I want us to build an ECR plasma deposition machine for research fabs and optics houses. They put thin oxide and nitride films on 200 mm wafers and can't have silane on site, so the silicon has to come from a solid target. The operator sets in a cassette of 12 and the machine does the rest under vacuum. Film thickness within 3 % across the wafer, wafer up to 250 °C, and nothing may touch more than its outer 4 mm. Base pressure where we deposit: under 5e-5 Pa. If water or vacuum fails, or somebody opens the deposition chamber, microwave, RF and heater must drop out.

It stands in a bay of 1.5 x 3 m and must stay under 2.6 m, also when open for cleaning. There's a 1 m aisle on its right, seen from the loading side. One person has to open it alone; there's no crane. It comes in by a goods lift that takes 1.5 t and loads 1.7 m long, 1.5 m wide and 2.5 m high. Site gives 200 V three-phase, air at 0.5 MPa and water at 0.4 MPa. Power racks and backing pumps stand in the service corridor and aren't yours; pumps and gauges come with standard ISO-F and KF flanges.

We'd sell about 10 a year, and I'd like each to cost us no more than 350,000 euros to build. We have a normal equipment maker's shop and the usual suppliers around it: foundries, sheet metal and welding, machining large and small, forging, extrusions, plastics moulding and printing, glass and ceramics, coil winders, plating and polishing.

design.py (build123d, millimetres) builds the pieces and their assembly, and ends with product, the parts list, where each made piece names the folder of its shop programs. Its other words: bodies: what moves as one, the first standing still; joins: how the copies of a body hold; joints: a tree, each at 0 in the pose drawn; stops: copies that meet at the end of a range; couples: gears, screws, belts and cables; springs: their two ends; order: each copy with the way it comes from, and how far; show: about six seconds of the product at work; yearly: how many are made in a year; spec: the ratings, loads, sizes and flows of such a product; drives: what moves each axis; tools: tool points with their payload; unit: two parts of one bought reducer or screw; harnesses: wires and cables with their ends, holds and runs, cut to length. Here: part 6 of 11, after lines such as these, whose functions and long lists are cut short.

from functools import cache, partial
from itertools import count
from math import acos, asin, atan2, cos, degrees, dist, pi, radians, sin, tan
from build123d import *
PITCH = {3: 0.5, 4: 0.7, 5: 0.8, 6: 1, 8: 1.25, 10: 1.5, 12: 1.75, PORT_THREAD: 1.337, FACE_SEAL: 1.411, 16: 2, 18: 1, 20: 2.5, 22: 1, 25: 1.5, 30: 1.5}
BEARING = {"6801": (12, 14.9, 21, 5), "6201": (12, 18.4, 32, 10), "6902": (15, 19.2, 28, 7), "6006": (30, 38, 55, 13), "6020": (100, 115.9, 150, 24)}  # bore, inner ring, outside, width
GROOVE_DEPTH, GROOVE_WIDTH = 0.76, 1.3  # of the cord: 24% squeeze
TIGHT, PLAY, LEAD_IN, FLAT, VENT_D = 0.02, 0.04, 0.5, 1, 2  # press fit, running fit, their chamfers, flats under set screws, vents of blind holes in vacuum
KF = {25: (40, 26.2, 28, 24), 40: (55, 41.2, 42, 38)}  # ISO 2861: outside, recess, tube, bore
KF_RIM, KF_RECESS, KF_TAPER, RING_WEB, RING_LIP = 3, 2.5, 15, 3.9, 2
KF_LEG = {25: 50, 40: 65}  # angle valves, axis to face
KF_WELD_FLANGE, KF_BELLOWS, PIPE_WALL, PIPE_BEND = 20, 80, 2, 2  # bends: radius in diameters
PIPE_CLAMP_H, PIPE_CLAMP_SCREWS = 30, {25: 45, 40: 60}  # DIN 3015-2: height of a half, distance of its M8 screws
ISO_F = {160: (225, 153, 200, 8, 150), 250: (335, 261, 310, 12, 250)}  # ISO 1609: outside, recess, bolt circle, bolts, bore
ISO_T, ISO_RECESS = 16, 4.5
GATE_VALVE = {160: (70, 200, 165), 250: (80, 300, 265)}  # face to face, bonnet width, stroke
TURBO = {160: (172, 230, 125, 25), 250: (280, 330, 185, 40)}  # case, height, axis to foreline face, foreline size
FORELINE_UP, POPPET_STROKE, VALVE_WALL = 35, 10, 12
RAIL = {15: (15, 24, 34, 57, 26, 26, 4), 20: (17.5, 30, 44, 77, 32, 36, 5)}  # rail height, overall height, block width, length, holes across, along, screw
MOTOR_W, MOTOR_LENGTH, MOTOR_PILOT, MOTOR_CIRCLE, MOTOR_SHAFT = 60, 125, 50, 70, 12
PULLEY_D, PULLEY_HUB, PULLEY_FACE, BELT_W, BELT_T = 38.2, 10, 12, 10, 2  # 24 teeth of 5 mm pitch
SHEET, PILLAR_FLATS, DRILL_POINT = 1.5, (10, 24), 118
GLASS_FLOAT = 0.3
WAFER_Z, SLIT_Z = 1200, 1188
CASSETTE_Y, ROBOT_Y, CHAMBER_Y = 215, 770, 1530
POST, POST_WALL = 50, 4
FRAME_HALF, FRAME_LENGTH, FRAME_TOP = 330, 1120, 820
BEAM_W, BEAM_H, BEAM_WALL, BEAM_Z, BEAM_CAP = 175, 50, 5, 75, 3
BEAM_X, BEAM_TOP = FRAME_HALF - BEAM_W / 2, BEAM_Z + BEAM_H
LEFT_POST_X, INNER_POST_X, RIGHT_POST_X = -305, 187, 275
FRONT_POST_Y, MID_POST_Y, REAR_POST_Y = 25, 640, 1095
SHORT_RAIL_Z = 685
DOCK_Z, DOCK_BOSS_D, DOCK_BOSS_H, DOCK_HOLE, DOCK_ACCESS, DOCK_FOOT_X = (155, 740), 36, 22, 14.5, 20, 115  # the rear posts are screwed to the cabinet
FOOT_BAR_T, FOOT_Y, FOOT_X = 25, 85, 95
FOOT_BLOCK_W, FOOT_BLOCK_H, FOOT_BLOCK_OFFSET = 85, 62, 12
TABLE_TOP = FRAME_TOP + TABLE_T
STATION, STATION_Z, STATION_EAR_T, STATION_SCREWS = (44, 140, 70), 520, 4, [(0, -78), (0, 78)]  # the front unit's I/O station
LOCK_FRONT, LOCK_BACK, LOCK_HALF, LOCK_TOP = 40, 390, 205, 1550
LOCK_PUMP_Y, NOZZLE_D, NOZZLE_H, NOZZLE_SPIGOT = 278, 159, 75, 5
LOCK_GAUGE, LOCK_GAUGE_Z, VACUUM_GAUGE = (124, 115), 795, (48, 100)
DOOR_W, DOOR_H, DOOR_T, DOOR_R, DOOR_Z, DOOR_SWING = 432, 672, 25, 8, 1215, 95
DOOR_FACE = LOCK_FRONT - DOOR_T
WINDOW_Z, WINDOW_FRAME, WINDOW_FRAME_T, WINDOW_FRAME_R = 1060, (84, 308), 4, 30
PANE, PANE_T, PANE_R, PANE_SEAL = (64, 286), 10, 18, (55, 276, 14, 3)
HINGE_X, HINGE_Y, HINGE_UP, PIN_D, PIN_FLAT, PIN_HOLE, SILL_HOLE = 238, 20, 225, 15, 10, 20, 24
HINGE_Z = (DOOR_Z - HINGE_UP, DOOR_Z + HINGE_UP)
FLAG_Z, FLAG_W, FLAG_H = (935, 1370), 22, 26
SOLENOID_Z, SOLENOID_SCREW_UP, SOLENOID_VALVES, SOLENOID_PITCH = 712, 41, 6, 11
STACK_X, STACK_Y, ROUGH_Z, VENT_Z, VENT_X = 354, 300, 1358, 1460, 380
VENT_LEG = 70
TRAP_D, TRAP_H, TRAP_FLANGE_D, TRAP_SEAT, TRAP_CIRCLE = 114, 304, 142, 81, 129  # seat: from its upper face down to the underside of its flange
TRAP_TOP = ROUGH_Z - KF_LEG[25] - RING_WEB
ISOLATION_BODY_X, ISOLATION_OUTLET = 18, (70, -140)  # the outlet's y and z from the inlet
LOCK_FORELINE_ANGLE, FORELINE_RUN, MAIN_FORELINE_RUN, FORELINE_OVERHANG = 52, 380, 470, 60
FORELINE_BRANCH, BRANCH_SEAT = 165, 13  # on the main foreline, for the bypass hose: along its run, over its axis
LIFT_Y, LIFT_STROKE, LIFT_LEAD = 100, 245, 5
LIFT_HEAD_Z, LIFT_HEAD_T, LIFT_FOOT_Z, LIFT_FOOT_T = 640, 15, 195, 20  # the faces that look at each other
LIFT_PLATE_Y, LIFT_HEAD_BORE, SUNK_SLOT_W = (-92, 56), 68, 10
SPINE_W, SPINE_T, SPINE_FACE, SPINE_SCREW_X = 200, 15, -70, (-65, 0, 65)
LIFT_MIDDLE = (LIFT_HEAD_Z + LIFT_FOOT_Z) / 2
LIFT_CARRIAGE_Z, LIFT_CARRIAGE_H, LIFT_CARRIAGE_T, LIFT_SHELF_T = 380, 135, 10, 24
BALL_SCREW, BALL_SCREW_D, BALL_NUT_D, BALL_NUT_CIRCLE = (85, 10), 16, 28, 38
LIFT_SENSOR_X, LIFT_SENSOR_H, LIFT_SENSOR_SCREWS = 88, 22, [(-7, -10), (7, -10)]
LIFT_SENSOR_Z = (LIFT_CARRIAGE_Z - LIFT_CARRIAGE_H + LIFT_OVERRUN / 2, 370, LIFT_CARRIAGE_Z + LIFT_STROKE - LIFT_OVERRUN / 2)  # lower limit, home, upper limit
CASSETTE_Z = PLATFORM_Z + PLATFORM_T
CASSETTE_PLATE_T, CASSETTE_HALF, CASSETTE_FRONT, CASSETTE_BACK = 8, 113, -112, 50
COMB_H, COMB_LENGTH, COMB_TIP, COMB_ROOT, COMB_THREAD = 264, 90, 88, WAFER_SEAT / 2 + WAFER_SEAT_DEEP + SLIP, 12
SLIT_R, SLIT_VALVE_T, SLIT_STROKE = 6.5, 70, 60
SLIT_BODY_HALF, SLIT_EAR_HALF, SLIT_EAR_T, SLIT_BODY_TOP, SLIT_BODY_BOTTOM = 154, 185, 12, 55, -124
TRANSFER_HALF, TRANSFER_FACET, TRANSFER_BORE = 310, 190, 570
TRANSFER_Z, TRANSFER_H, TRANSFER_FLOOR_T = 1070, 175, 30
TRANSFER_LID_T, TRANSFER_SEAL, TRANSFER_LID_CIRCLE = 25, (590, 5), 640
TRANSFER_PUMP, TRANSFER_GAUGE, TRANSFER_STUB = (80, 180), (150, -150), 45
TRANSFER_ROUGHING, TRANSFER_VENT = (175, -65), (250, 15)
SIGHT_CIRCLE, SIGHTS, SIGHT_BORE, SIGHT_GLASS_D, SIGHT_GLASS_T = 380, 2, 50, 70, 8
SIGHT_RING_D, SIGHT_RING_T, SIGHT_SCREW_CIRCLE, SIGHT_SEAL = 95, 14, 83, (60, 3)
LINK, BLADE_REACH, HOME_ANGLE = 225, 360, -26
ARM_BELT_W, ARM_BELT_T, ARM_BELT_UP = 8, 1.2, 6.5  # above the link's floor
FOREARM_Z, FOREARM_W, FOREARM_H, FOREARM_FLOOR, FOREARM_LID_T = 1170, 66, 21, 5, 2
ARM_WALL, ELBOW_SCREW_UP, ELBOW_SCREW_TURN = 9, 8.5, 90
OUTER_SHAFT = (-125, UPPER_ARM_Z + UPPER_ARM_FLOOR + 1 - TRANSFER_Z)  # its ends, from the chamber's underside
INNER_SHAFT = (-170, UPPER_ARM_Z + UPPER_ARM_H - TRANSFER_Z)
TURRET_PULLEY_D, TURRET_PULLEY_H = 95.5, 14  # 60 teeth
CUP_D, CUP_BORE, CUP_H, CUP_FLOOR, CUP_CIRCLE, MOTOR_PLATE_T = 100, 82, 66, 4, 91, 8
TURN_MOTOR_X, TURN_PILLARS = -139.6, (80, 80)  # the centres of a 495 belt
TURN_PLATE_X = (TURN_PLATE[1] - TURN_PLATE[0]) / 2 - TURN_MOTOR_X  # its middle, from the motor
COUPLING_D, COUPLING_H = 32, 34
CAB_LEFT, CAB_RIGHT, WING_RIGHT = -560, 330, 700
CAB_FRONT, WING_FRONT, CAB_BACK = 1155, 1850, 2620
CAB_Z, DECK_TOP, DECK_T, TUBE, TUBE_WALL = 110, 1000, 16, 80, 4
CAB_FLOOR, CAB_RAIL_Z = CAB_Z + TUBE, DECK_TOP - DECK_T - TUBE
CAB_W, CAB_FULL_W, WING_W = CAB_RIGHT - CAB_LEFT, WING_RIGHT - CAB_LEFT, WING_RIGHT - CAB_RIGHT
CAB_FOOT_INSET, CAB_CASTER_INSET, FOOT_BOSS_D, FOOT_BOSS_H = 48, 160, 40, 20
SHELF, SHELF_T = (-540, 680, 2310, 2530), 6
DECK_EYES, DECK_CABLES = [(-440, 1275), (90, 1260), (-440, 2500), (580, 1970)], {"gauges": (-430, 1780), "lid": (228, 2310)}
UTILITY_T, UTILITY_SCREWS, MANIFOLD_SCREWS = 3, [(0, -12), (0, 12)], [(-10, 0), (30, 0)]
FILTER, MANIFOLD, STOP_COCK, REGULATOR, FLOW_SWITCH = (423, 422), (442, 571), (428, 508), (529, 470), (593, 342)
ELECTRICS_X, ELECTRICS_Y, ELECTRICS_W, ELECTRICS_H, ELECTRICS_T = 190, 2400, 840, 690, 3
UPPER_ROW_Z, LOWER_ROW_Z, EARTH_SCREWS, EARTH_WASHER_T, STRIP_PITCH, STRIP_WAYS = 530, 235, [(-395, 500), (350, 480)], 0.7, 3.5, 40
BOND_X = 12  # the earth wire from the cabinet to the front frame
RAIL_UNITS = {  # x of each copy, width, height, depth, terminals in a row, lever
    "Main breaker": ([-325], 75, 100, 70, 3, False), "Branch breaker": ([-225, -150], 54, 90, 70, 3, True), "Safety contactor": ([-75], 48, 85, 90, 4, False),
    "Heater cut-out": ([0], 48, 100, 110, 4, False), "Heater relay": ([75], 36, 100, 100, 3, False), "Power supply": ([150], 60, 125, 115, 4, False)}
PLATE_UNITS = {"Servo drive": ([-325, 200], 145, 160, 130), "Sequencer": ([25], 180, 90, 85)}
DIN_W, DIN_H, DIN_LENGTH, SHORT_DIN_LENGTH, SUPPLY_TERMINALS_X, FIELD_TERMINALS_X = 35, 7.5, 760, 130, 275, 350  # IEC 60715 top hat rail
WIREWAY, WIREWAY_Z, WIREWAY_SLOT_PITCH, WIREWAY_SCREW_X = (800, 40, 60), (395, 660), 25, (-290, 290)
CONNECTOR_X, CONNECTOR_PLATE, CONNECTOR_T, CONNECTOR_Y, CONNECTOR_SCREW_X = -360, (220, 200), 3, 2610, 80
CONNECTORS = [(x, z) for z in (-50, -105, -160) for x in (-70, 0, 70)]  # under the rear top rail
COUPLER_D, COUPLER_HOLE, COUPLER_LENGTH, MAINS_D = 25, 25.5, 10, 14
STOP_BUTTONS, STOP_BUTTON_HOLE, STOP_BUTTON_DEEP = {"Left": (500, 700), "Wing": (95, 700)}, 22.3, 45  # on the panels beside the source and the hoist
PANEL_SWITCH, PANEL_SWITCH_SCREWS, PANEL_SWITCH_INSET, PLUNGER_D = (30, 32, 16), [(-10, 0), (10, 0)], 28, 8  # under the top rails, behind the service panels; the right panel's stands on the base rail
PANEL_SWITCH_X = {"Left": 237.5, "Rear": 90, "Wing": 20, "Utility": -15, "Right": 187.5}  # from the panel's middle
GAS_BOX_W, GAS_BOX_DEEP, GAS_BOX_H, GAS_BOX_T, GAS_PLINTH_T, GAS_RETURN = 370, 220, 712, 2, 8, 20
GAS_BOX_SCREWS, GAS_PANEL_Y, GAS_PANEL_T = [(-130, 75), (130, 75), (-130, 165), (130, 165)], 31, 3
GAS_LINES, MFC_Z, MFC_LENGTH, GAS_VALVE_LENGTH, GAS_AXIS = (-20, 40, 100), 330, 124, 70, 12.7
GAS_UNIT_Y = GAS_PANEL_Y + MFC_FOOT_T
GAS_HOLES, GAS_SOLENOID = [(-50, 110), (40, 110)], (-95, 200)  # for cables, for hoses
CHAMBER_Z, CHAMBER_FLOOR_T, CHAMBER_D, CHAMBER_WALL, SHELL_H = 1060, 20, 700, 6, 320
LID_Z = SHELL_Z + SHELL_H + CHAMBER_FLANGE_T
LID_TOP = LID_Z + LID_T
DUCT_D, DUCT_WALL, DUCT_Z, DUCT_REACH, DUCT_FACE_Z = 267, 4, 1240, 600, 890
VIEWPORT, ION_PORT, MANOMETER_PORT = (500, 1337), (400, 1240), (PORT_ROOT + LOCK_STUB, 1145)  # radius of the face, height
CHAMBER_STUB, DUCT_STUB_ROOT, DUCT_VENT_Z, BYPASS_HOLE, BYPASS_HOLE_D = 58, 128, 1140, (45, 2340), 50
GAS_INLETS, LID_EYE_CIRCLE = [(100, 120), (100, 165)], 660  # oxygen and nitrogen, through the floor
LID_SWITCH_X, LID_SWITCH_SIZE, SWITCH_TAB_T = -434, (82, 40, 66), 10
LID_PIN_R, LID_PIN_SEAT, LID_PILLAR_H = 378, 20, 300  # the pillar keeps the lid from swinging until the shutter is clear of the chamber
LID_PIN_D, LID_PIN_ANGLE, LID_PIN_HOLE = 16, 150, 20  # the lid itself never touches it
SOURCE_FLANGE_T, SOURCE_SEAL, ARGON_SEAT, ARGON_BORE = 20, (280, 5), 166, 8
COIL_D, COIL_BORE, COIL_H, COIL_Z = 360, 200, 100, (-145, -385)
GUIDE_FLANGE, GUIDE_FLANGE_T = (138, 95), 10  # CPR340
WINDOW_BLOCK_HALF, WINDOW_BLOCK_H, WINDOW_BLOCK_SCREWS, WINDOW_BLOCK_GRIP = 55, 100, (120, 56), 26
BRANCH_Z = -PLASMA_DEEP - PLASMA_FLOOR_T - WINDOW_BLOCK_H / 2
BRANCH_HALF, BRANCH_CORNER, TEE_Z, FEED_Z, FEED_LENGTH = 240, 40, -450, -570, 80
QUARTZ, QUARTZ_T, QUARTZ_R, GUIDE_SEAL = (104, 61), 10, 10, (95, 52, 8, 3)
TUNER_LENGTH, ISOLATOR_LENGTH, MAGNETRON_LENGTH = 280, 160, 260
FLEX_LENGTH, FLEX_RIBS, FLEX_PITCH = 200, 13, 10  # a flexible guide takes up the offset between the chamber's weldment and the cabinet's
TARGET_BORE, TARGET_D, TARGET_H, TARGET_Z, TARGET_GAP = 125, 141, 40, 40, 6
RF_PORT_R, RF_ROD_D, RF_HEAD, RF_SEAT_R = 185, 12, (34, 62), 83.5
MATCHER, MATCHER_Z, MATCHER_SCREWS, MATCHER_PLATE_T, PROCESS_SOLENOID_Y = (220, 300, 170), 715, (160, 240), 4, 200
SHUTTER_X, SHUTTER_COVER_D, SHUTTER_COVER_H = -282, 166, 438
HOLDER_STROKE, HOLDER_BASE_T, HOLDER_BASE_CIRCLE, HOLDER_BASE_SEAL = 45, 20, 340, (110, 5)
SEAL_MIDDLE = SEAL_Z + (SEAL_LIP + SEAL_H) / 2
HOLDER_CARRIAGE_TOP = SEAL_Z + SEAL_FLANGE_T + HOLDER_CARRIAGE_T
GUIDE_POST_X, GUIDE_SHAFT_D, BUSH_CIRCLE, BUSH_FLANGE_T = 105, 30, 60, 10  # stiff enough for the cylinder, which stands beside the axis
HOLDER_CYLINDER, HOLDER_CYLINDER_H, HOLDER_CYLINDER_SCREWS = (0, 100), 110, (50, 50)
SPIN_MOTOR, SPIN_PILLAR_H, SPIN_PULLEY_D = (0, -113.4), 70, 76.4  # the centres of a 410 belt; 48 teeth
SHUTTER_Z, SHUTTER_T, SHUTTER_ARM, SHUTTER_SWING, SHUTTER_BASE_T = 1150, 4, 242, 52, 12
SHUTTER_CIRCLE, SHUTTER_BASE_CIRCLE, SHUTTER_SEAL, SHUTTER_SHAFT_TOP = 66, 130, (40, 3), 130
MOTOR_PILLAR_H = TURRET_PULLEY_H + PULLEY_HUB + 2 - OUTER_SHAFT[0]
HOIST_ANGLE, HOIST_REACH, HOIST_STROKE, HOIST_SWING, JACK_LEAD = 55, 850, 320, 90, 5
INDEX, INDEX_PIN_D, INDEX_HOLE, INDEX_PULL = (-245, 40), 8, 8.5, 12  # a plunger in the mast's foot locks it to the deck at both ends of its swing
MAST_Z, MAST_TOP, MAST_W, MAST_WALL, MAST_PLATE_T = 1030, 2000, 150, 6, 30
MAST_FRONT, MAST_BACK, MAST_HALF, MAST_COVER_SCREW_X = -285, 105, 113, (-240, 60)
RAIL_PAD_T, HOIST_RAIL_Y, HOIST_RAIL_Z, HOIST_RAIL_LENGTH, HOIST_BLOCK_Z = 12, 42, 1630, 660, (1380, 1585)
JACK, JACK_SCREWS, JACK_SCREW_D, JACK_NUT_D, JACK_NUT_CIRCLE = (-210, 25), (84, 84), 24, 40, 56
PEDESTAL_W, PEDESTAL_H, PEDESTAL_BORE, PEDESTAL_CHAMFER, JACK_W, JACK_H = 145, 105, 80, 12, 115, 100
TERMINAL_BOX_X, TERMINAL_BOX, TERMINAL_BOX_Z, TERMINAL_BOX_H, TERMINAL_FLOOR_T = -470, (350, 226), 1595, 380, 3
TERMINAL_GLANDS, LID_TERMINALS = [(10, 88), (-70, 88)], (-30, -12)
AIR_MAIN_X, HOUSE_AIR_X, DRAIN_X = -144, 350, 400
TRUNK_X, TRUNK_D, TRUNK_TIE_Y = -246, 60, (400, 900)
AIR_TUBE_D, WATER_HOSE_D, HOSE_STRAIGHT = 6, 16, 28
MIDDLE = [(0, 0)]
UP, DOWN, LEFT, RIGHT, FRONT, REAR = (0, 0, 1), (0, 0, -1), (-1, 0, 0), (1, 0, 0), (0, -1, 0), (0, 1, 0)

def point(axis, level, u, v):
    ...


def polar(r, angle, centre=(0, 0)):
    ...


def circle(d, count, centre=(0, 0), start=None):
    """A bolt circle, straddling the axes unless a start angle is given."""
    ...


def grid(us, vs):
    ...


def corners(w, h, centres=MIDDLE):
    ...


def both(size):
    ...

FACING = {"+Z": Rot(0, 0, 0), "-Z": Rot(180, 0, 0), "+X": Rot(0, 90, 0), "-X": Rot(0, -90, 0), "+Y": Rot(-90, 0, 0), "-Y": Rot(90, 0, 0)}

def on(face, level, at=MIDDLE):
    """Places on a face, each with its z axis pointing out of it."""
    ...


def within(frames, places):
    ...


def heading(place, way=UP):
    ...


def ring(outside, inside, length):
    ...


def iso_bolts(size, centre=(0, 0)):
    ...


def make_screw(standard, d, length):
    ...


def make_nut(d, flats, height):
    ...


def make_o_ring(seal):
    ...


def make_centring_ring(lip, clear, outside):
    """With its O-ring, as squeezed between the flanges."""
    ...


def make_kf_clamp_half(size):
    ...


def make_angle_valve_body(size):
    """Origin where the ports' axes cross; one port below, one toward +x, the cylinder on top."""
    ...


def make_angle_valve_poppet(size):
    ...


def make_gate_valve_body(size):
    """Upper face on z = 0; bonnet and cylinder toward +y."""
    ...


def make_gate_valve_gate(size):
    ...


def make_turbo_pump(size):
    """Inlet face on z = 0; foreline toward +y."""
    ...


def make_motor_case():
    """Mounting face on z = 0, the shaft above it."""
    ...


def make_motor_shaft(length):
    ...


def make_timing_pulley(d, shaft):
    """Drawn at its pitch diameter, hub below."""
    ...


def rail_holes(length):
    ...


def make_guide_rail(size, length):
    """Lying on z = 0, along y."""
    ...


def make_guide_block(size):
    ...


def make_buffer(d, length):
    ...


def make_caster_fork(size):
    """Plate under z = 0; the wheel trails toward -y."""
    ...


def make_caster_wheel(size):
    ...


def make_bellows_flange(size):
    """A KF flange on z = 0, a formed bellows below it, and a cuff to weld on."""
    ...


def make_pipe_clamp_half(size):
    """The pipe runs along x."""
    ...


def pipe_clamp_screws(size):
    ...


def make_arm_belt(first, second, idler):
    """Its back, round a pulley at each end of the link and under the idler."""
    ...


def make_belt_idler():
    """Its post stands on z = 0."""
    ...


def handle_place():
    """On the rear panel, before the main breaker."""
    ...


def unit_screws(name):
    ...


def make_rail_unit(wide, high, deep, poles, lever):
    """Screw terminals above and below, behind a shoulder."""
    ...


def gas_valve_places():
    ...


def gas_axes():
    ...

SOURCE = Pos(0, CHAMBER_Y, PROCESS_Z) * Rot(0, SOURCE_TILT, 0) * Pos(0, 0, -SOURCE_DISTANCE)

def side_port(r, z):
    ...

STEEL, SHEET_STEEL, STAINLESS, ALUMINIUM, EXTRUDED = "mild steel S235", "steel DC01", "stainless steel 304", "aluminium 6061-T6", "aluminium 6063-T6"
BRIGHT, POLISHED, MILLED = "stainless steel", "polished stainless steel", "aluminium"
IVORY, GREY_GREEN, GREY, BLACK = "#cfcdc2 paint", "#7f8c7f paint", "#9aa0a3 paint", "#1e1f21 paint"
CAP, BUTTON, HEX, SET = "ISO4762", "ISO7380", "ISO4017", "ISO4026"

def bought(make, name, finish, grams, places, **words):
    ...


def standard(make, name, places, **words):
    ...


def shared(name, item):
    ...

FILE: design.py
def screws(kind, d, length, places, finish=BRIGHT):
    name = {CAP: "Cap screw", BUTTON: "Button screw", HEX: "Hexagon bolt", SET: "Set screw", "ROD": "Tie rod"}[kind]
    return shared(f"{name} M{d}x{length}", standard(partial(make_screw, kind, d, length), f"{kind} M{d}x{length}", places, finish=finish)) | {"travel": length + 1}


def nuts(size, places):
    return shared(f"Nut M{size[0]}", standard(partial(make_nut, *size), f"ISO4032 M{size[0]}", places))

def o_rings(seal, faces):
    """FKM rings in the grooves of those faces."""
    *size, cord = seal
    mean = size[0] if len(size) == 1 else round((2 * (size[0] + size[1]) - (8 - 2 * pi) * size[2]) / pi)
    name = f"ORING {mean - cord}x{cord}" if len(size) == 1 else f"FKM O-ring {mean - cord} x {cord}, laid in an oblong groove"
    return standard(partial(make_o_ring, seal), name, within(faces, on("+Z", -GROOVE_DEPTH * cord / 2)), material="rubber FKM", finish="black rubber")


def bearings(name, number, places, piece=None):
    inside, race, outside, wide = BEARING[number]
    return {f"{name} {part} ring": shared(f"{piece or name} {part} ring", standard(partial(ring, *sizes, wide), f"BEARING {number}", places))
            for part, sizes in (("inner", (race, inside)), ("outer", (outside, race + 0.1)))}


def threads(d, start, end, at=MIDDLE, axis="Z", male=False, pitch=None):
    return [{"male": male, "d": d, "pitch": pitch or PITCH[d], "from": point(axis, start, u, v), "to": point(axis, end, u, v)} for u, v in at]


MOTORS = {  # rating, length of the shaft, grams
    "Brake servo motor": ("AC servo motor 200 W 0.64 N m 3000 rpm, absolute encoder, brake 1.3 N m", 47, 1300),
    "Gear motor": ("AC servo gear motor 50 W, 50:1, 5.4 N m, absolute encoder", 40, 1200)}


def motor(name, model, place):
    """A servo motor, screwed to a plate from the shaft's side."""
    rating, shaft, grams = MOTORS[model]
    return {f"{name} case": shared(f"{model} case", bought(make_motor_case, rating, BLACK, grams, [place], threads=threads(5, 0, -12, circle(MOTOR_CIRCLE, 4)))),
            f"{name} shaft": shared(f"{model} shaft", bought(partial(make_motor_shaft, shaft), rating, "steel", 65, [place])),
            f"{name} screw": screws(CAP, 5, 16, within(place, on("+Z", MOTOR_PLATE_T, circle(MOTOR_CIRCLE, 4))))}


def pulleys(name, d, shaft, places):
    seat, teeth = [(0, PULLEY_HUB / 2)], round(d * pi / 5)
    return {name: shared(f"Timing pulley {teeth}T", bought(partial(make_timing_pulley, d, shaft), f"timing pulley 5M, {teeth} teeth, bore {shaft}", MILLED, round(d * d / 25), places, threads=threads(4, shaft / 2 + 8, shaft / 2, seat, "Y"))),
            f"{name} set screw": screws(SET, 4, 8, within(places, on("+Y", shaft / 2 - FLAT + 8, seat)))}


def arm_belt(name, first, second, idler, length, floor):
    """floor: the place of the link's inner face."""
    return {f"{name} belt": bought(partial(make_arm_belt, first, second, idler), f"timing belt {length}-3M-{ARM_BELT_W}, fluororubber with glass cord, for vacuum", "black rubber", 14,
                                   [floor * Pos(0, 0, ARM_BELT_UP)], material="rubber FKM"),
            f"{name} idler": shared("Belt idler", bought(make_belt_idler, "flanged idler roller 16 on two ball bearings, vacuum grease, post tapped M5", BRIGHT, 16, [floor * Pos(*idler)], threads=threads(5, 0, 10)))}


def guides(name, size, length, rails, blocks, plate_t):
    """Profile rails with their blocks, at those places along each rail, and the screws of both."""
    high, overall, _, _, across, along, screw = RAIL[size]
    label, carried = f"profile rail guide size {size}, {length} long", within(rails, on("+Z", 0, grid([0], blocks)))
    return {f"{name} rail": bought(partial(make_guide_rail, size, length), label, "steel", round(size * length / 10), rails),
            f"{name} rail screw": screws(CAP, screw, {15: 25, 20: 20}[size], within(rails, on("+Z", high - screw - 0.5, rail_holes(length)))),
            f"{name} block": bought(partial(make_guide_block, size), label, "steel", size * size, carried, threads=threads(screw, overall, overall - 7, corners(across, along))),
            f"{name} block screw": screws(CAP, screw, {15: 16, 20: 20}[size], within(carried, on("+Z", overall + plate_t, corners(across, along))))}


def casters(name, size, grams, places):
    label = f"swivel caster, wheel {size[1]} x {size[2]}"
    return {f"{name} fork": bought(partial(make_caster_fork, size), label, "zinc steel", grams, places),
            f"{name} wheel": bought(partial(make_caster_wheel, size), label, "black plastic", grams / 2, places),
            f"{name} screw": screws(CAP, 6, 12, within(places, on("-Z", -4, corners(*size[5]))))}


def upper_buffer(places):
    return shared("Upper buffer", bought(partial(make_buffer, 12, LIFT_HEAD_Z - LIFT_CARRIAGE_Z - LIFT_STROKE), "urethane-tipped stop 12 x 15, M6", "black plastic", 15, places, threads=threads(6, 0, -10, male=True)))


def mated(face):
    """The face of the flange that is clamped on this one."""
    return face * Pos(0, 0, RING_WEB) * FACING["-Z"]


def placed(name):
    piece = PARTS[name]["make"]()
    return [place * piece for place in PARTS[name]["places"]]


POSTS = [(LEFT_POST_X, FRONT_POST_Y), (INNER_POST_X, FRONT_POST_Y), (RIGHT_POST_X, MID_POST_Y)]
VALVE_POSTS = on("+Z", BEAM_TOP, [(-INNER_POST_X, FRONT_POST_Y), (LEFT_POST_X, MID_POST_Y)])
RAIL_Z = FRAME_TOP - POST / 2
FOOT_BLOCKS = [Pos(side * FOOT_X, FOOT_Y, BEAM_TOP - FOOT_BAR_T - FOOT_BLOCK_H) * Rot(0, 0, 90 - 90 * side) for side in both(1)]
DOOR = Pos(0, LOCK_FRONT, DOOR_Z)
PANE_SEAT = on("-Y", DOOR_FACE + GLASS_FLOAT + PANE_T, [(0, WINDOW_Z)])
HINGES = [Pos(HINGE_X, HINGE_Y, z) for z in HINGE_Z]
FLAGS = on("-X", -DOOR_W / 2, grid([LOCK_FRONT - 10], FLAG_Z))
ACTUATOR = Pos(HINGE_X, HINGE_Y, FRAME_TOP)
LOCK_GAUGE_PORT = on("-Z", LOCK_GAUGE_Z, [LOCK_GAUGE])[0] * Rot(0, 0, 90)
ROUGH_PORT = on("+X", STACK_X - KF_LEG[25] - RING_WEB, [(STACK_Y, ROUGH_Z)])[0]
VENT_PORT = on("+X", VENT_X - VENT_LEG - RING_WEB, [(STACK_Y, VENT_Z)])[0]
ROUGH_VALVE = Pos(STACK_X, STACK_Y, ROUGH_Z) * Rot(0, 0, 180)
TRAP = Pos(STACK_X, STACK_Y, TRAP_TOP)
TRAP_BRACKET = TRAP * Pos(0, 0, -TRAP_SEAT)
ISOLATION_VALVE = TRAP * Pos(0, 0, -TRAP_H - RING_WEB)
ROUGHING_OUTLET = ISOLATION_VALVE * on("+Y", ISOLATION_OUTLET[0], [(ISOLATION_BODY_X, ISOLATION_OUTLET[1])])[0]
DOOR_ACTUATOR = "pneumatic rotary actuator, rack and pinion, bore 50, 100 deg, 9 N m at 0.5 MPa, hollow shaft, with position switches"
ISOLATION = "solenoid isolation valve KF25 with soft start, 24 V 8 W"

LIFT = Pos(0, LIFT_Y, 0)
SPINE = LIFT * on("+Y", SPINE_FACE, [(0, LIFT_MIDDLE)])[0]
LIFT_SENSORS = [Pos(LIFT_SENSOR_X, LIFT_MIDDLE - z) * Rot(0, 0, -90) for z in LIFT_SENSOR_Z]  # on the spine
LIFT_NUT = LIFT * Pos(*BALL_SCREW, LIFT_CARRIAGE_Z - LIFT_SHELF_T)
CASSETTE = Pos(0, CASSETTE_Y, 0)
CASSETTE_PLATES = [CASSETTE * Pos(0, 0, CASSETTE_Z), CASSETTE * Pos(0, 0, CASSETTE_Z + 2 * CASSETTE_PLATE_T + COMB_H) * Rot(0, 180, 0)]
SLIT_VALVES = [Pos(0, ROBOT_Y, SLIT_Z) * Rot(0, 0, turn) * Pos(0, -TRANSFER_HALF - SLIT_VALVE_T / 2, 0) for turn in (0, 180)]
SLIT_DRIVES = within(SLIT_VALVES, on("+Z", SLIT_BODY_BOTTOM))
TRANSFER = Pos(0, ROBOT_Y, TRANSFER_Z)
TRANSFER_GAUGE_PORT, TRANSFER_ROUGH_PORT, TRANSFER_VENT_PORT = within(TRANSFER, on("-Z", -TRANSFER_STUB, [TRANSFER_GAUGE, TRANSFER_ROUGHING, TRANSFER_VENT]))
TURRET_PULLEY = TRANSFER * Pos(0, 0, OUTER_SHAFT[0] - TURRET_PULLEY_H)
CUP = TURRET_PULLEY * Pos(0, 0, -CUP_H)
TURN_MOTOR = TURRET_PULLEY * Pos(TURN_MOTOR_X, 0, -PULLEY_HUB - 2 - MOTOR_PLATE_T)
TURN_GUARDS = [TURN_MOTOR * Pos(TURN_PLATE_X, 0, MOTOR_PLATE_T / 2) * Rot(0, 0, turn) for turn in (0, 180)]  # level with their screws
REACH_COUPLING = TRANSFER * Pos(0, 0, INNER_SHAFT[0] - COUPLING_H / 2)
SHOULDER = Pos(0, ROBOT_Y, 0) * Rot(0, 0, HOME_ANGLE)
ELBOW_POST = SHOULDER * Pos(LINK, 0, 0)
ELBOW_PULLEY = ELBOW_POST * Pos(0, 0, FOREARM_Z) * Rot(0, 0, ELBOW_SCREW_TURN)
ELBOW = ELBOW_POST * Rot(0, 0, 180 - 2 * HOME_ANGLE)
WRIST = ELBOW * Pos(LINK, 0, 0) * Rot(0, 0, HOME_ANGLE - 180)
BALL_SCREW_SET = "ball screw 16 x 5 with flanged nut"
SLIT_ACTUATOR = "bellows-sealed pneumatic L-motion gate actuator, stroke 60 at 600 N, then 3 at 4 kN by its cam, locked when shut, with reed switches"
ROBOT_FEEDTHROUGH = "coaxial magnetic fluid rotary feedthrough 50 and 20, with its bearings"


def side_of(x0, y0, x1, y1):
    """The middle of a side of the cabinet, at its foot, with -y pointing outward; and its width."""
    return Pos((x0 + x1) / 2, (y0 + y1) / 2, CAB_Z) * Rot(0, 0, degrees(atan2(y1 - y0, x1 - x0))), dist((x0, y0), (x1, y1))


SIDES = {"Front": side_of(CAB_LEFT, CAB_FRONT, CAB_RIGHT, CAB_FRONT), "Right": side_of(CAB_RIGHT, CAB_FRONT, CAB_RIGHT, WING_FRONT), "Wing": side_of(WING_RIGHT, WING_FRONT, WING_RIGHT, CAB_BACK),
         "Rear": side_of(WING_RIGHT, CAB_BACK, CAB_LEFT, CAB_BACK), "Left": side_of(CAB_LEFT, CAB_BACK, CAB_LEFT, CAB_FRONT)}
UTILITY_SIDE, INNER_SIDE = side_of(CAB_RIGHT, WING_FRONT, WING_RIGHT, WING_FRONT)[0], side_of(CAB_RIGHT, CAB_FRONT, CAB_RIGHT, CAB_BACK)[0]
BASE_RAIL, TOP_RAIL = Pos(0, TUBE / 2, TUBE / 2), Pos(0, TUBE / 2, CAB_RAIL_Z - CAB_Z + TUBE / 2)
RAIL_ENDS = [(*SIDES["Front"], -1), (*SIDES["Front"], 1), (*SIDES["Rear"], -1), (*SIDES["Rear"], 1), (UTILITY_SIDE, WING_W, 1)]
CAB_FEET = [side * Pos(end * (width / 2 - CAB_FOOT_INSET), CAB_FOOT_INSET, 0) for side, width, end in RAIL_ENDS]
REAR_FEET = CAB_FEET + on("+Z", BEAM_Z, grid(both(DOCK_FOOT_X), [REAR_POST_Y]))
CAB_CASTERS = [side * Pos(end * (width / 2 - CAB_CASTER_INSET), TUBE / 2, 0) * Rot(0, 0, 90 * end) for side, width, end in RAIL_ENDS]
CAB_CORNERS = [(CAB_LEFT, CAB_FRONT, 0), (CAB_RIGHT, CAB_FRONT, 90), (WING_RIGHT, WING_FRONT, 90), (WING_RIGHT, CAB_BACK, 180), (CAB_LEFT, CAB_BACK, 270)]
UTILITY_FACE, UNIT_THREADS = WING_FRONT - UTILITY_T, threads(5, 0, 12, UTILITY_SCREWS)
STOPS = [SIDES[side][0] * on("-Y", -SHEET, [at])[0] for side, at in STOP_BUTTONS.items()]
HANDLE = SIDES["Rear"][0] * on("-Y", -SHEET, [handle_place()])[0]
PANEL_SWITCHES = [*[SIDES[side][0] * Pos(PANEL_SWITCH_X[side], PANEL_SWITCH_INSET, CAB_RAIL_Z - CAB_Z) for side in ("Left", "Rear", "Wing")],
                  UTILITY_SIDE * Pos(PANEL_SWITCH_X["Utility"], PANEL_SWITCH_INSET, CAB_RAIL_Z - CAB_Z),
                  SIDES["Right"][0] * Pos(PANEL_SWITCH_X["Right"], PANEL_SWITCH_INSET, TUBE) * Rot(0, 180, 0)]
ELECTRICS = Pos(ELECTRICS_X, ELECTRICS_Y, CAB_FLOOR + SHELF_T)
EARTH_POINTS = [*within(ELECTRICS, on("+Y", 0, EARTH_SCREWS)), Pos(BOND_X, CAB_FRONT + 0.75 * TUBE, CAB_FLOOR), Pos(BOND_X, REAR_POST_Y, BEAM_TOP)]
CONNECTOR_FACE = Pos(CONNECTOR_X, CONNECTOR_Y, CAB_RAIL_Z)
COUPLERS = within(CONNECTOR_FACE, on("+Y", 0, CONNECTORS))
COUPLER_THREAD = threads(COUPLER_D, 0, -COUPLER_LENGTH, male=True)
GAS_BOX = Pos(WING_RIGHT - GAS_BOX_W / 2, CAB_BACK - GAS_BOX_DEEP, DECK_TOP + GAS_PLINTH_T)
GAS_VALVES = [GAS_BOX * place * Rot(0, 0, 180 * (place.position.Z < MFC_Z)) for place in on("+Y", GAS_UNIT_Y, gas_valve_places())]
GAS_BULKHEADS, GAS_STEEL = within(GAS_BOX, on("+Z", GAS_BOX_H, gas_axes())), "stainless steel 316L"
CHAMBER = Pos(0, CHAMBER_Y, 0)
GAS_STUBS = within(SOURCE, on("+Y", ARGON_SEAT, [(0, -SOURCE_FLANGE_T / 2)])) + within(CHAMBER, on("-Z", CHAMBER_Z, GAS_INLETS))
SIGHT_PORTS = within(TRANSFER, on("+Z", TRANSFER_H + TRANSFER_LID_T, circle(SIGHT_CIRCLE, SIGHTS))) + [CHAMBER * side_port(*VIEWPORT)]
SIGHT_SEATS = within(SIGHT_PORTS, on("+Z", GLASS_FLOAT))
WAFER_SENSORS = within(SIGHT_PORTS[:SIGHTS], on("+Z", SIGHT_RING_T))
ION_GAUGE_PORT, MANOMETER_GAUGE_PORT = CHAMBER * side_port(*ION_PORT), CHAMBER * side_port(*MANOMETER_PORT)
RF_PORT = SOURCE * on("+X", RF_PORT_R, [(0, TARGET_Z + TARGET_H / 2)])[0]
LID_SWITCH = CHAMBER * Pos(LID_SWITCH_X, 0, LID_Z)
PROCESS_ROUGH_PORT, PROCESS_VENT_PORT = within(CHAMBER * Pos(0, DUCT_REACH), on("+Y", DUCT_STUB_ROOT + CHAMBER_STUB, [(0, DUCT_Z)]) + on("-X", -DUCT_STUB_ROOT - CHAMBER_STUB, [(0, DUCT_VENT_Z)]))
# Each chamber is vented and roughed on its own; a hose leads from each bypass valve round the turbo to its foreline.
VENT_VALVES = [Pos(VENT_X, STACK_Y, VENT_Z), *[port * Pos(0, 0, RING_WEB + VENT_LEG) * Rot(0, 0, 180) * FACING["-X"] for port in (TRANSFER_VENT_PORT, PROCESS_VENT_PORT)]]
BYPASS_VALVES = [port * Pos(0, 0, RING_WEB + KF_LEG[25]) * turn for port, turn in ((TRANSFER_ROUGH_PORT, Rot(0, 0, -90)), (PROCESS_ROUGH_PORT, Rot(90, 0, -90)))]
BRANCHES = [SOURCE, SOURCE * Rot(0, 0, 180)]
MAGNETS = within(SOURCE, on("-Z", COIL_Z[0] + COIL_H) + on("+Z", COIL_Z[1]))
BRANCH_ROOT, BRANCH_TURN = WINDOW_BLOCK_HALF + GUIDE_FLANGE_T, BRANCH_HALF - BRANCH_CORNER
GUIDE_FLANGES = within(BRANCHES, on("+Y", WINDOW_BLOCK_HALF, grid([0], (BRANCH_Z, TEE_Z))))
FEED_FLANGE = SOURCE * on("-Y", FEED_LENGTH + GUIDE_FLANGE_T, [(0, FEED_Z)])[0]
WINDOW_SEATS = within(BRANCHES, on("+Y", WINDOW_BLOCK_HALF - GLASS_FLOAT - QUARTZ_T, [(0, BRANCH_Z)]))
FLEXIBLE_GUIDE = SOURCE * Pos(0, FEED_LENGTH + GUIDE_FLANGE_T, FEED_Z)
TUNER = FLEXIBLE_GUIDE * Pos(0, FLEX_LENGTH, 0)
ISOLATOR = TUNER * Pos(0, TUNER_LENGTH, 0)
MAGNETRON = ISOLATOR * Pos(0, ISOLATOR_LENGTH, 0)
MATCHER_PLATE = on("-X", CAB_RIGHT - TUBE, [((CAB_FRONT + WING_FRONT) / 2, MATCHER_Z)])[0]
STATION_SEAT = on("-Y", MID_POST_Y - POST / 2, [(LEFT_POST_X, STATION_Z)])
SOLENOIDS = [*within(VALVE_POSTS, on("+X", POST / 2, [(0, SOLENOID_Z - BEAM_TOP)])), MATCHER_PLATE * Pos(0, PROCESS_SOLENOID_Y, MATCHER_PLATE_T),
             GAS_BOX * on("+Y", GAS_PANEL_Y, [GAS_SOLENOID])[0] * Rot(0, 0, 180)]
LID = CHAMBER * Pos(0, 0, LID_TOP)
LID_GUIDE_SEAT = LID * Pos(*polar(LID_PIN_R, LID_PIN_ANGLE)) * Rot(0, 0, HOIST_ANGLE)
SEAL_HALVES = [LID * Pos(0, 0, SEAL_MIDDLE) * FACING[face] for face in ("-Z", "+Z")]
BALL_BUSHES = within(LID, on("+Z", HOLDER_CARRIAGE_TOP, grid(both(GUIDE_POST_X), [0])))
LIFT_CYLINDER = LID * Pos(*HOLDER_CYLINDER, HOLDER_BASE_T)
SPIN_PLATE = LID * Pos(*SPIN_MOTOR, HOLDER_CARRIAGE_TOP + SPIN_PILLAR_H) * Rot(0, 0, 90)
SHUTTER = LID * Pos(SHUTTER_X, 0, 0)
SHUTTER_COVER = SHUTTER * Rot(0, 0, -90)
SHUTTER_MOTOR = SHUTTER * on("-Z", SHUTTER_BASE_T + MOTOR_PILLAR_H + MOTOR_PLATE_T)[0]
SHUTTER_COUPLING = SHUTTER * on("-Z", SHUTTER_SHAFT_TOP + COUPLING_H / 2)[0]
HOIST = CHAMBER * Rot(0, 0, HOIST_ANGLE) * Pos(HOIST_REACH, 0, 0)
INDEX_SEAT = HOIST * Pos(*INDEX, MAST_Z + MAST_PLATE_T)
INDEX_PLUNGER = "spring-loaded indexing plunger M16, pin 8, pull 12"
RAIL_PAD = HOIST * Pos(-MAST_W / 2, 0, HOIST_RAIL_Z) * Rot(0, 0, -90) * FACING["-Y"]
JACK_SEAT, JACK_NUT = HOIST * Pos(*JACK, MAST_TOP + PEDESTAL_H), HOIST * Pos(*JACK, LID_TOP)
MAST_COVERS = [HOIST * Pos(0, 0, (MAST_Z + MAST_TOP) / 2) * FACING[face] for face in ("+Z", "-Z")]
TERMINALS = HOIST * Pos(TERMINAL_BOX_X, 0, 0)
TERMINAL_SIDES = [TERMINALS, TERMINALS * Rot(0, 0, 180)]
TERMINAL_FLOOR = TERMINALS * Pos(0, 0, TERMINAL_BOX_Z + TERMINAL_FLOOR_T)
SHORT_RAILS = [ELECTRICS * on("+Y", 0, [(FIELD_TERMINALS_X, LOWER_ROW_Z)])[0], TERMINAL_FLOOR * Pos(*LID_TERMINALS)]
WIREWAYS = within(ELECTRICS, on("+Y", 0, grid([0], WIREWAY_Z)))

# Each pump hangs under its chamber's flange: centring ring, gate valve, centring ring, turbo, foreline valve.
PUMP_FLANGES = {160: [Pos(0, LOCK_PUMP_Y, TABLE_TOP - NOZZLE_H), TRANSFER * Pos(*TRANSFER_PUMP, -NOZZLE_H) * Rot(0, 0, 90)], 250: [CHAMBER * Pos(0, DUCT_REACH, DUCT_FACE_Z) * Rot(0, 0, -90)]}
TURBOS = {size: within(flanges, on("+Z", -GATE_VALVE[size][0] - 2 * RING_WEB)) for size, flanges in PUMP_FLANGES.items()}
FORELINES = {size: within(turbos, on("+Y", TURBO[size][2], [(0, FORELINE_UP - TURBO[size][1])])) for size, turbos in TURBOS.items()}
FORELINE_VALVES = {size: within(ports, [Pos(0, 0, RING_WEB + KF_LEG[TURBO[size][3]]) * Rot(90, 0, -90)]) for size, ports in FORELINES.items()}
FORELINE_OUTLETS = {size: within(valves, on("-Z", -KF_LEG[TURBO[size][3]])) for size, valves in FORELINE_VALVES.items()}
KF_TEES = [Pos(outlet.position) * Pos(0, 0, -RING_WEB - KF_LEG[25]) * Rot(0, 0, turn) for outlet, turn in zip(FORELINE_OUTLETS[160], (90, 0))]
TEE_BRANCH, TEE_OUTLETS = KF_TEES[0] * on("+X", KF_LEG[25])[0], within(KF_TEES, on("-Z", -KF_LEG[25]))
FORELINE_PIPES = {  # size, the face that it hangs on, the level, length and bearing of its run
    "Lock foreline": (25, TEE_OUTLETS[0], BEAM_TOP + PIPE_CLAMP_H, FORELINE_RUN, LOCK_FORELINE_ANGLE),
    "Transfer foreline": (25, TEE_OUTLETS[1], BEAM_TOP + PIPE_CLAMP_H, FORELINE_RUN, 0),
    "Main foreline": (40, FORELINE_OUTLETS[250][0], CAB_FLOOR + PIPE_CLAMP_H, MAIN_FORELINE_RUN, 0)}
PIPES = {name: Pos(port.position) * Rot(0, 0, turn) for name, (_, port, _, _, turn) in FORELINE_PIPES.items()}
PIPE_ENDS = {name: PIPES[name] * Pos(run, 0, level - port.position.Z) for name, (_, port, level, run, _) in FORELINE_PIPES.items()}
PIPE_CLAMPS = {size: [PIPE_ENDS[name] * Pos(-FORELINE_OVERHANG, 0) for name, pipe in FORELINE_PIPES.items() if pipe[0] == size] for size in KF}
WELD_FLANGES = {size: [PIPE_ENDS[name] * FACING["+X"] for name, pipe in FORELINE_PIPES.items() if pipe[0] == size] for size in KF}
BYPASS_FLANGE = PIPE_ENDS["Main foreline"] * Pos(FORELINE_BRANCH - MAIN_FORELINE_RUN, 0, BRANCH_SEAT + KF_WELD_FLANGE)
KF25_JOINTS = {  # the face, and the two pieces whose flanges meet there
    "lock gauge": (LOCK_GAUGE_PORT, "Lock gauge stub", "Lock gauge"),
    "roughing": (ROUGH_PORT, "Roughing stub", "KF25 angle valve body-1"),
    "vent": (VENT_PORT, "Vent stub", "Vent valve-1"),
    "trap top": (TRAP, "KF25 angle valve body-1", "Foreline trap"),
    "trap bottom": (ISOLATION_VALVE, "Foreline trap", "Isolation valve"),
    "transfer gauge": (TRANSFER_GAUGE_PORT, "Transfer gauge stub", "Transfer gauge"),
    "lock foreline": (FORELINES[160][0] * Rot(0, 0, 90), "Small turbo pump-1", "KF25 angle valve body-2"),
    "transfer foreline": (FORELINES[160][1] * Rot(0, 0, 90), "Small turbo pump-2", "KF25 angle valve body-3"),
    "ion gauge": (ION_GAUGE_PORT, "Ion gauge stub", "Ion gauge"),
    "manometer": (MANOMETER_GAUGE_PORT, "Manometer stub", "Manometer"),
    "RF": (RF_PORT * Rot(0, 0, 45), "RF stub", "RF feedthrough"),
    "tee top": (FORELINE_OUTLETS[160][0] * Rot(0, 0, 90), "KF25 angle valve body-2", "KF25 tee-1"),
    "tee outlet": (TEE_OUTLETS[0] * Rot(0, 0, 90), "KF25 tee-1", "KF25 bellows flange-1"),
    "transfer tee": (FORELINE_OUTLETS[160][1] * Rot(0, 0, 90), "KF25 angle valve body-3", "KF25 tee-2"),
    "transfer outlet": (TEE_OUTLETS[1] * Rot(0, 0, 90), "KF25 tee-2", "KF25 bellows flange-2"),
    "transfer roughing": (TRANSFER_ROUGH_PORT, "Transfer roughing stub", "KF25 angle valve body-4"),
    "transfer vent": (TRANSFER_VENT_PORT, "Transfer vent stub", "Vent valve-2"),
    "process roughing": (PROCESS_ROUGH_PORT, "Process roughing stub", "KF25 angle valve body-5"),
    "process vent": (PROCESS_VENT_PORT, "Process vent stub", "Vent valve-3"),
    "roughing outlet": (ROUGHING_OUTLET, "Isolation valve", "KF25 bellows flange-3"),
    "tee branch": (TEE_BRANCH * Rot(0, 0, 90), "KF25 tee-1", "KF25 weld flange-3")}
KF40_JOINTS = {
    "main foreline": (FORELINES[250][0] * Rot(0, 0, 90), "Main turbo pump", "KF40 angle valve body"),
    "main outlet": (FORELINE_OUTLETS[250][0] * Rot(0, 0, 90), "KF40 angle valve body", "KF40 bellows flange")}
KF_JOINTS = {25: KF25_JOINTS, 40: KF40_JOINTS}
WATER_FILTER = "cartridge water filter 5 inch, Rc1/2, 0.7 MPa"
FLOW_METER = "water flow meter 3 to 30 L/min with reed switch and needle valve"
HOLDER_LIFT_CYLINDER = "compact pneumatic cylinder, bore 50, stroke 45, with rod lock and reed switches"
SLIP_RING = "slip ring, 3 x 10 A and 4 thermocouple ways, with hermetic M12 stem and face seal"
SHUTTER_FEEDTHROUGH = "magnetic fluid rotary feedthrough, shaft 20, with its bearings"
SCREW_JACK = "worm gear screw jack 10 kN, 24:1, with lead screw Tr24 x 5, travelling nut, 200 V 200 W brake motor, encoder and cam limit switches"


def pumping(name, size, speed, valve_grams, pump_grams):
    outside, recess, bolt_circle, _, clear = ISO_F[size]
    thick, flanges, label = GATE_VALVE[size][0], PUMP_FLANGES[size], f"pneumatic gate valve ISO-F {size}, cylinder bore 50, with reed switches"
    valves = within(flanges, on("+Z", -RING_WEB))
    return {f"{name} gate valve body": bought(partial(make_gate_valve_body, size), label, BRIGHT, 0.85 * valve_grams, valves, threads=threads(10, 0, -18, iso_bolts(size)) + threads(10, -thick, 18 - thick, iso_bolts(size))),
            f"{name} gate valve gate": bought(partial(make_gate_valve_gate, size), label, BRIGHT, 0.15 * valve_grams, valves),
            f"{name} gate valve screw": screws(HEX, 10, 35, within(flanges, on("+Z", ISO_T, iso_bolts(size)))),
            f"ISO{size} centring ring": bought(partial(make_centring_ring, recess - 0.3, clear - 2, recess + 24), f"ISO {size} centring ring with FKM O-ring and outer ring", MILLED, size, valves + TURBOS[size]),
            f"{name} turbo pump": bought(partial(make_turbo_pump, size), f"turbomolecular pump {speed} L/s, ISO-F {size}, magnetic bearings", "#3a3a36 paint", pump_grams, TURBOS[size]),
            f"{name} turbo screw": screws(HEX, 10, 35, within(TURBOS[size], on("-Z", -ISO_T, iso_bolts(size))))}


def kf_fittings(size, valves, bellows):
    outside, recess, tube, clear = KF[size]
    joints = [face for face, _, _ in KF_JOINTS[size].values()]
    label = f"pneumatic angle valve KF{size}, bellows sealed, spring closed"
    return {f"KF{size} centring ring": bought(partial(make_centring_ring, recess - 0.2, clear, outside - 1), f"KF{size} centring ring with FKM O-ring", BRIGHT, size / 2, joints),
            f"KF{size} clamp half": bought(partial(make_kf_clamp_half, size), f"KF{size} clamp", MILLED, size + 10, within(joints, [Pos(0, 0, RING_WEB / 2) * Rot(0, 0, turn) for turn in (0, 180)])),
            f"KF{size} angle valve body": bought(partial(make_angle_valve_body, size), label, MILLED, size * size * 0.7, valves),
            f"KF{size} angle valve poppet": bought(partial(make_angle_valve_poppet, size), label, BRIGHT, size * 3, valves),
            f"KF{size} bellows flange": bought(partial(make_bellows_flange, size), f"KF{size} flange with formed bellows and weld cuff, {KF_BELLOWS} long, gives 4 each way", BRIGHT, 3 * size,
                                               [mated(face) for face in bellows], material=STAINLESS),
            f"KF{size} pipe clamp half": bought(partial(make_pipe_clamp_half, size), f"aluminium pipe clamp DIN 3015 for {tube} tube", MILLED, 4 * size, within(PIPE_CLAMPS[size], on("-Z", 0) + on("+Z", 0))),
            f"KF{size} pipe clamp screw": screws(CAP, 8, 70, pipe_clamp_screws(size))}


def on_plate(at, level=0):
    return within(ELECTRICS, on("+Y", level, at))

def rail_unit(name, rating, grams):
    return {name: bought(partial(make_rail_unit, *RAIL_UNITS[name][1:]), rating, "light grey plastic", grams, on_plate(grid(RAIL_UNITS[name][0], [UPPER_ROW_Z])))}


def plate_unit(name, make, rating, grams):
    return {name: bought(make, rating, "light grey plastic", grams, on_plate(grid(PLATE_UNITS[name][0], [LOWER_ROW_Z])), threads=threads(5, 0, 12, unit_screws(name)))}


def mount(host, face, level, at, d, along, frame=Pos()):
    return host, frame * on(face, level, [at])[0], d, heading(frame, along)


PLATE_BACK = ELECTRICS_Y - ELECTRICS_T
TIES = {  # the piece that carries the tie, its place, and the bundle's diameter and way
    "trunk top": mount("Short rail", "+Y", POST, (TRUNK_X, SHORT_RAIL_Z), TRUNK_D, UP),
    "trunk front": mount("Left beam", "+Z", BEAM_TOP, (TRUNK_X, TRUNK_TIE_Y[0]), TRUNK_D, REAR),
    "trunk rear": mount("Left beam", "+Z", BEAM_TOP, (TRUNK_X, TRUNK_TIE_Y[1]), TRUNK_D, REAR),
    "lock pump tie": mount("Electrics plate", "-Y", PLATE_BACK, (-210, 560), 10, UP),
    "guard tie": mount("Lift guard", "+Y", LIFT_PLATE_Y[1] + SHEET, (-125, 560), 12, UP, LIFT),
    "sensor tie": mount("Lift guard", "+Y", LIFT_PLATE_Y[1] + SHEET, (50, 400), 8, RIGHT, LIFT),
    "limit tie": mount("Lift guard", "-Y", LIFT_PLATE_Y[1], (126, 330), 4, UP, LIFT),
    "gate tie": mount("Front side rail-2", "-Z", FRAME_TOP - POST, (-INNER_POST_X, 360), 16, REAR),
    "door tie": mount("Lock left wall", "-X", -LOCK_HALF, (320, FLAG_Z[0]), 8, REAR),
    "door riser tie": mount("Lock left wall", "-X", -LOCK_HALF, (190, 1070), 4, UP),
    "upper door tie": mount("Lock left wall", "-X", -LOCK_HALF, (190, 1280), 4, UP),
    "air rail": mount("Front side rail-3", "-Z", FRAME_TOP - POST, (INNER_POST_X, 210), 18, RIGHT),
    "air wall": mount("Lock right wall", "+X", LOCK_HALF, (190, 1250), 2 * AIR_TUBE_D, UP),
    "vent air tie": mount("KF25 angle valve body-1", "-X", -KF[25][3] / 2 - VALVE_WALL, (0, 0), AIR_TUBE_D, UP, ROUGH_VALVE),
    "transfer pump tie": mount("Electrics plate", "-Y", PLATE_BACK, (-160, 640), 10, UP),
    "beam tie": mount("Left beam", "+Z", BEAM_TOP, (-185, 960), 14, REAR),
    "riser tie": mount("Station post", "+Y", MID_POST_Y + POST / 2, (LEFT_POST_X, 420), 14, UP),
    "side rail tie": mount("Rear side rail-1", "-Z", FRAME_TOP - POST, (LEFT_POST_X, 920), AIR_TUBE_D, REAR),
    "gauge lead tie": mount("Transfer chamber", "-Z", TRANSFER_Z, (-70, 660), 6, RIGHT),
    **{f"table tie {k}": mount("Table", "+Z", TABLE_TOP, (x, 590), 12, RIGHT) for k, x in enumerate((-90, 140), 1)},
    "bypass tie 1": mount("Deck", "+Z", DECK_TOP, (-300, 1950), 12, REAR),
    "bypass tie 2": mount("Pump downpipe", "+X", DUCT_D / 2, (0, 1200), AIR_TUBE_D, UP, CHAMBER * Pos(0, DUCT_REACH) * Rot(0, 0, 135)),
    "nitrogen tie": mount("Deck", "+Z", DECK_TOP, (-260, 2450), 7, REAR),
    "front slit tie": mount("Transfer chamber", "-Z", TRANSFER_Z, (-120, 570), 14, REAR),
    "rear slit tie": mount("Transfer chamber", "-Z", TRANSFER_Z, (-140, 970), 12, REAR),
    "chamber tie": mount("Transfer chamber", "-X", -TRANSFER_HALF, (ROBOT_Y, 1150), 7, UP),
    "sensor lid tie": mount("Transfer lid", "+Z", TRANSFER_Z + TRANSFER_H + TRANSFER_LID_T, (-170, 690), 7, RIGHT),
    "plate foot tie": mount("Electrics plate", "-Y", PLATE_BACK, (140, 530), 28, UP),
    "plate head tie": mount("Electrics plate", "-Y", PLATE_BACK, (140, 780), 28, UP),
    "rear deck tie": mount("Deck", "-Z", DECK_TOP - DECK_T, (-150, 2360), 14, RIGHT),
    "panel switch tie": mount("Deck", "-Z", DECK_TOP - DECK_T, (-60, 2460), 5, REAR),
    "corner deck tie": mount("Deck", "-Z", DECK_TOP - DECK_T, (-430, 2190), 14, REAR),
    "crossing tie": mount("Long rail-4", "-Z", CAB_RAIL_Z, (CAB_RIGHT - TUBE / 2, 2370), 18, RIGHT),
    "left deck tie": mount("Deck", "-Z", DECK_TOP - DECK_T, (-430, 1980), 14, REAR),
    "shelf tie": mount("Shelf", "+Z", CAB_FLOOR + SHELF_T, (140, SHELF[2] + 16), 15, REAR),
    "base rail tie": mount("Long rail-3", "-X", CAB_RIGHT - TUBE, (2100, 168), 16, REAR),
    "right switch tie": mount("Side post-1", "-X", CAB_RIGHT - TUBE, (WING_FRONT - 65, 225), 6, REAR),
    "post foot tie": mount("Side post-1", "+Y", WING_FRONT, (CAB_RIGHT - 58, 330), 15, UP),
    "post tie": mount("Side post-1", "+Y", WING_FRONT, (CAB_RIGHT - 58, 520), 15, UP),
    "wing tie": mount("Side post-2", "+Y", WING_FRONT + TUBE, (CAB_RIGHT + TUBE / 2, FLOW_SWITCH[1]), 4, RIGHT),
    "loop switch tie": mount("Side post-2", "+X", CAB_RIGHT + TUBE, (WING_FRONT + 62, 700), 7, REAR),
    "loop riser tie": mount("Side post-2", "-X", CAB_RIGHT, (WING_FRONT + 55, 700), 7, REAR),
    "left rail tie": mount("Long rail-2", "-Z", CAB_RAIL_Z, (CAB_LEFT + 55, 1780), 4, REAR),
    "button tie": mount("Long rail-2", "-Z", CAB_RAIL_Z, (CAB_LEFT + 55, 1540), 4, REAR),
    "gauge tie": mount("Deck", "+Z", DECK_TOP, (-470, 1670), 11, REAR),
    "shell tie": mount("Chamber shell", "+X", CHAMBER_D / 2, (0, 1230), 5, UP, CHAMBER * Rot(0, 0, 150)),
    "lid plate tie": mount("Electrics plate", "-Y", PLATE_BACK, (300, 620), 20, UP),
    "rail tie": mount("Long rail-4", "-X", CAB_RIGHT - TUBE, (DECK_CABLES["lid"][1], CAB_RAIL_Z + 55), 24, UP),
    **{f"holder air tie {k}": mount("Long rail-4", "-X", CAB_RIGHT - TUBE, (y, CAB_RAIL_Z + 22), 2 * AIR_TUBE_D, REAR) for k, y in enumerate((2150, 1950), 1)},
    "mast tie": mount("Mast cover-1", "+Y", MAST_HALF + SHEET, (-60, 1560), 22, UP, HOIST),
    "jack tie": mount("Mast cover-1", "+Y", MAST_HALF + SHEET, (0, 1930), 8, UP, HOIST),
    "box tie": mount("Terminal box wall-2", "+Y", TERMINAL_BOX[1] / 2, (-340, 1620), 20, UP, HOIST),
    "lid tie": mount("Chamber lid", "+Z", LID_TOP, (-70, 1810), 16, RIGHT),
    "shutter tie": mount("Chamber lid", "+Z", LID_TOP, (SHUTTER_X, 1690), 6, REAR),
    **{f"{line} rail tie {k}": mount("Wing side rail-1", "-X", WING_RIGHT - TUBE, (y, CAB_Z + up), d, REAR)
       for line, up, d in (("air", 58, 10), ("drain", 22, 12)) for k, y in enumerate((2290, 2100), 1)},
    "house air tie": mount("Rear base rail", "-Z", CAB_Z, (HOUSE_AIR_X, CAB_BACK - TUBE / 2), 10, REAR),
    "air post tie": mount("Side post-2", "+Y", WING_FRONT + TUBE, (CAB_RIGHT + TUBE / 2, 650), 8, RIGHT),
    "air beam tie": mount("Base tie-2", "+Z", BEAM_TOP, (-30, REAR_POST_Y), 8, REAR),
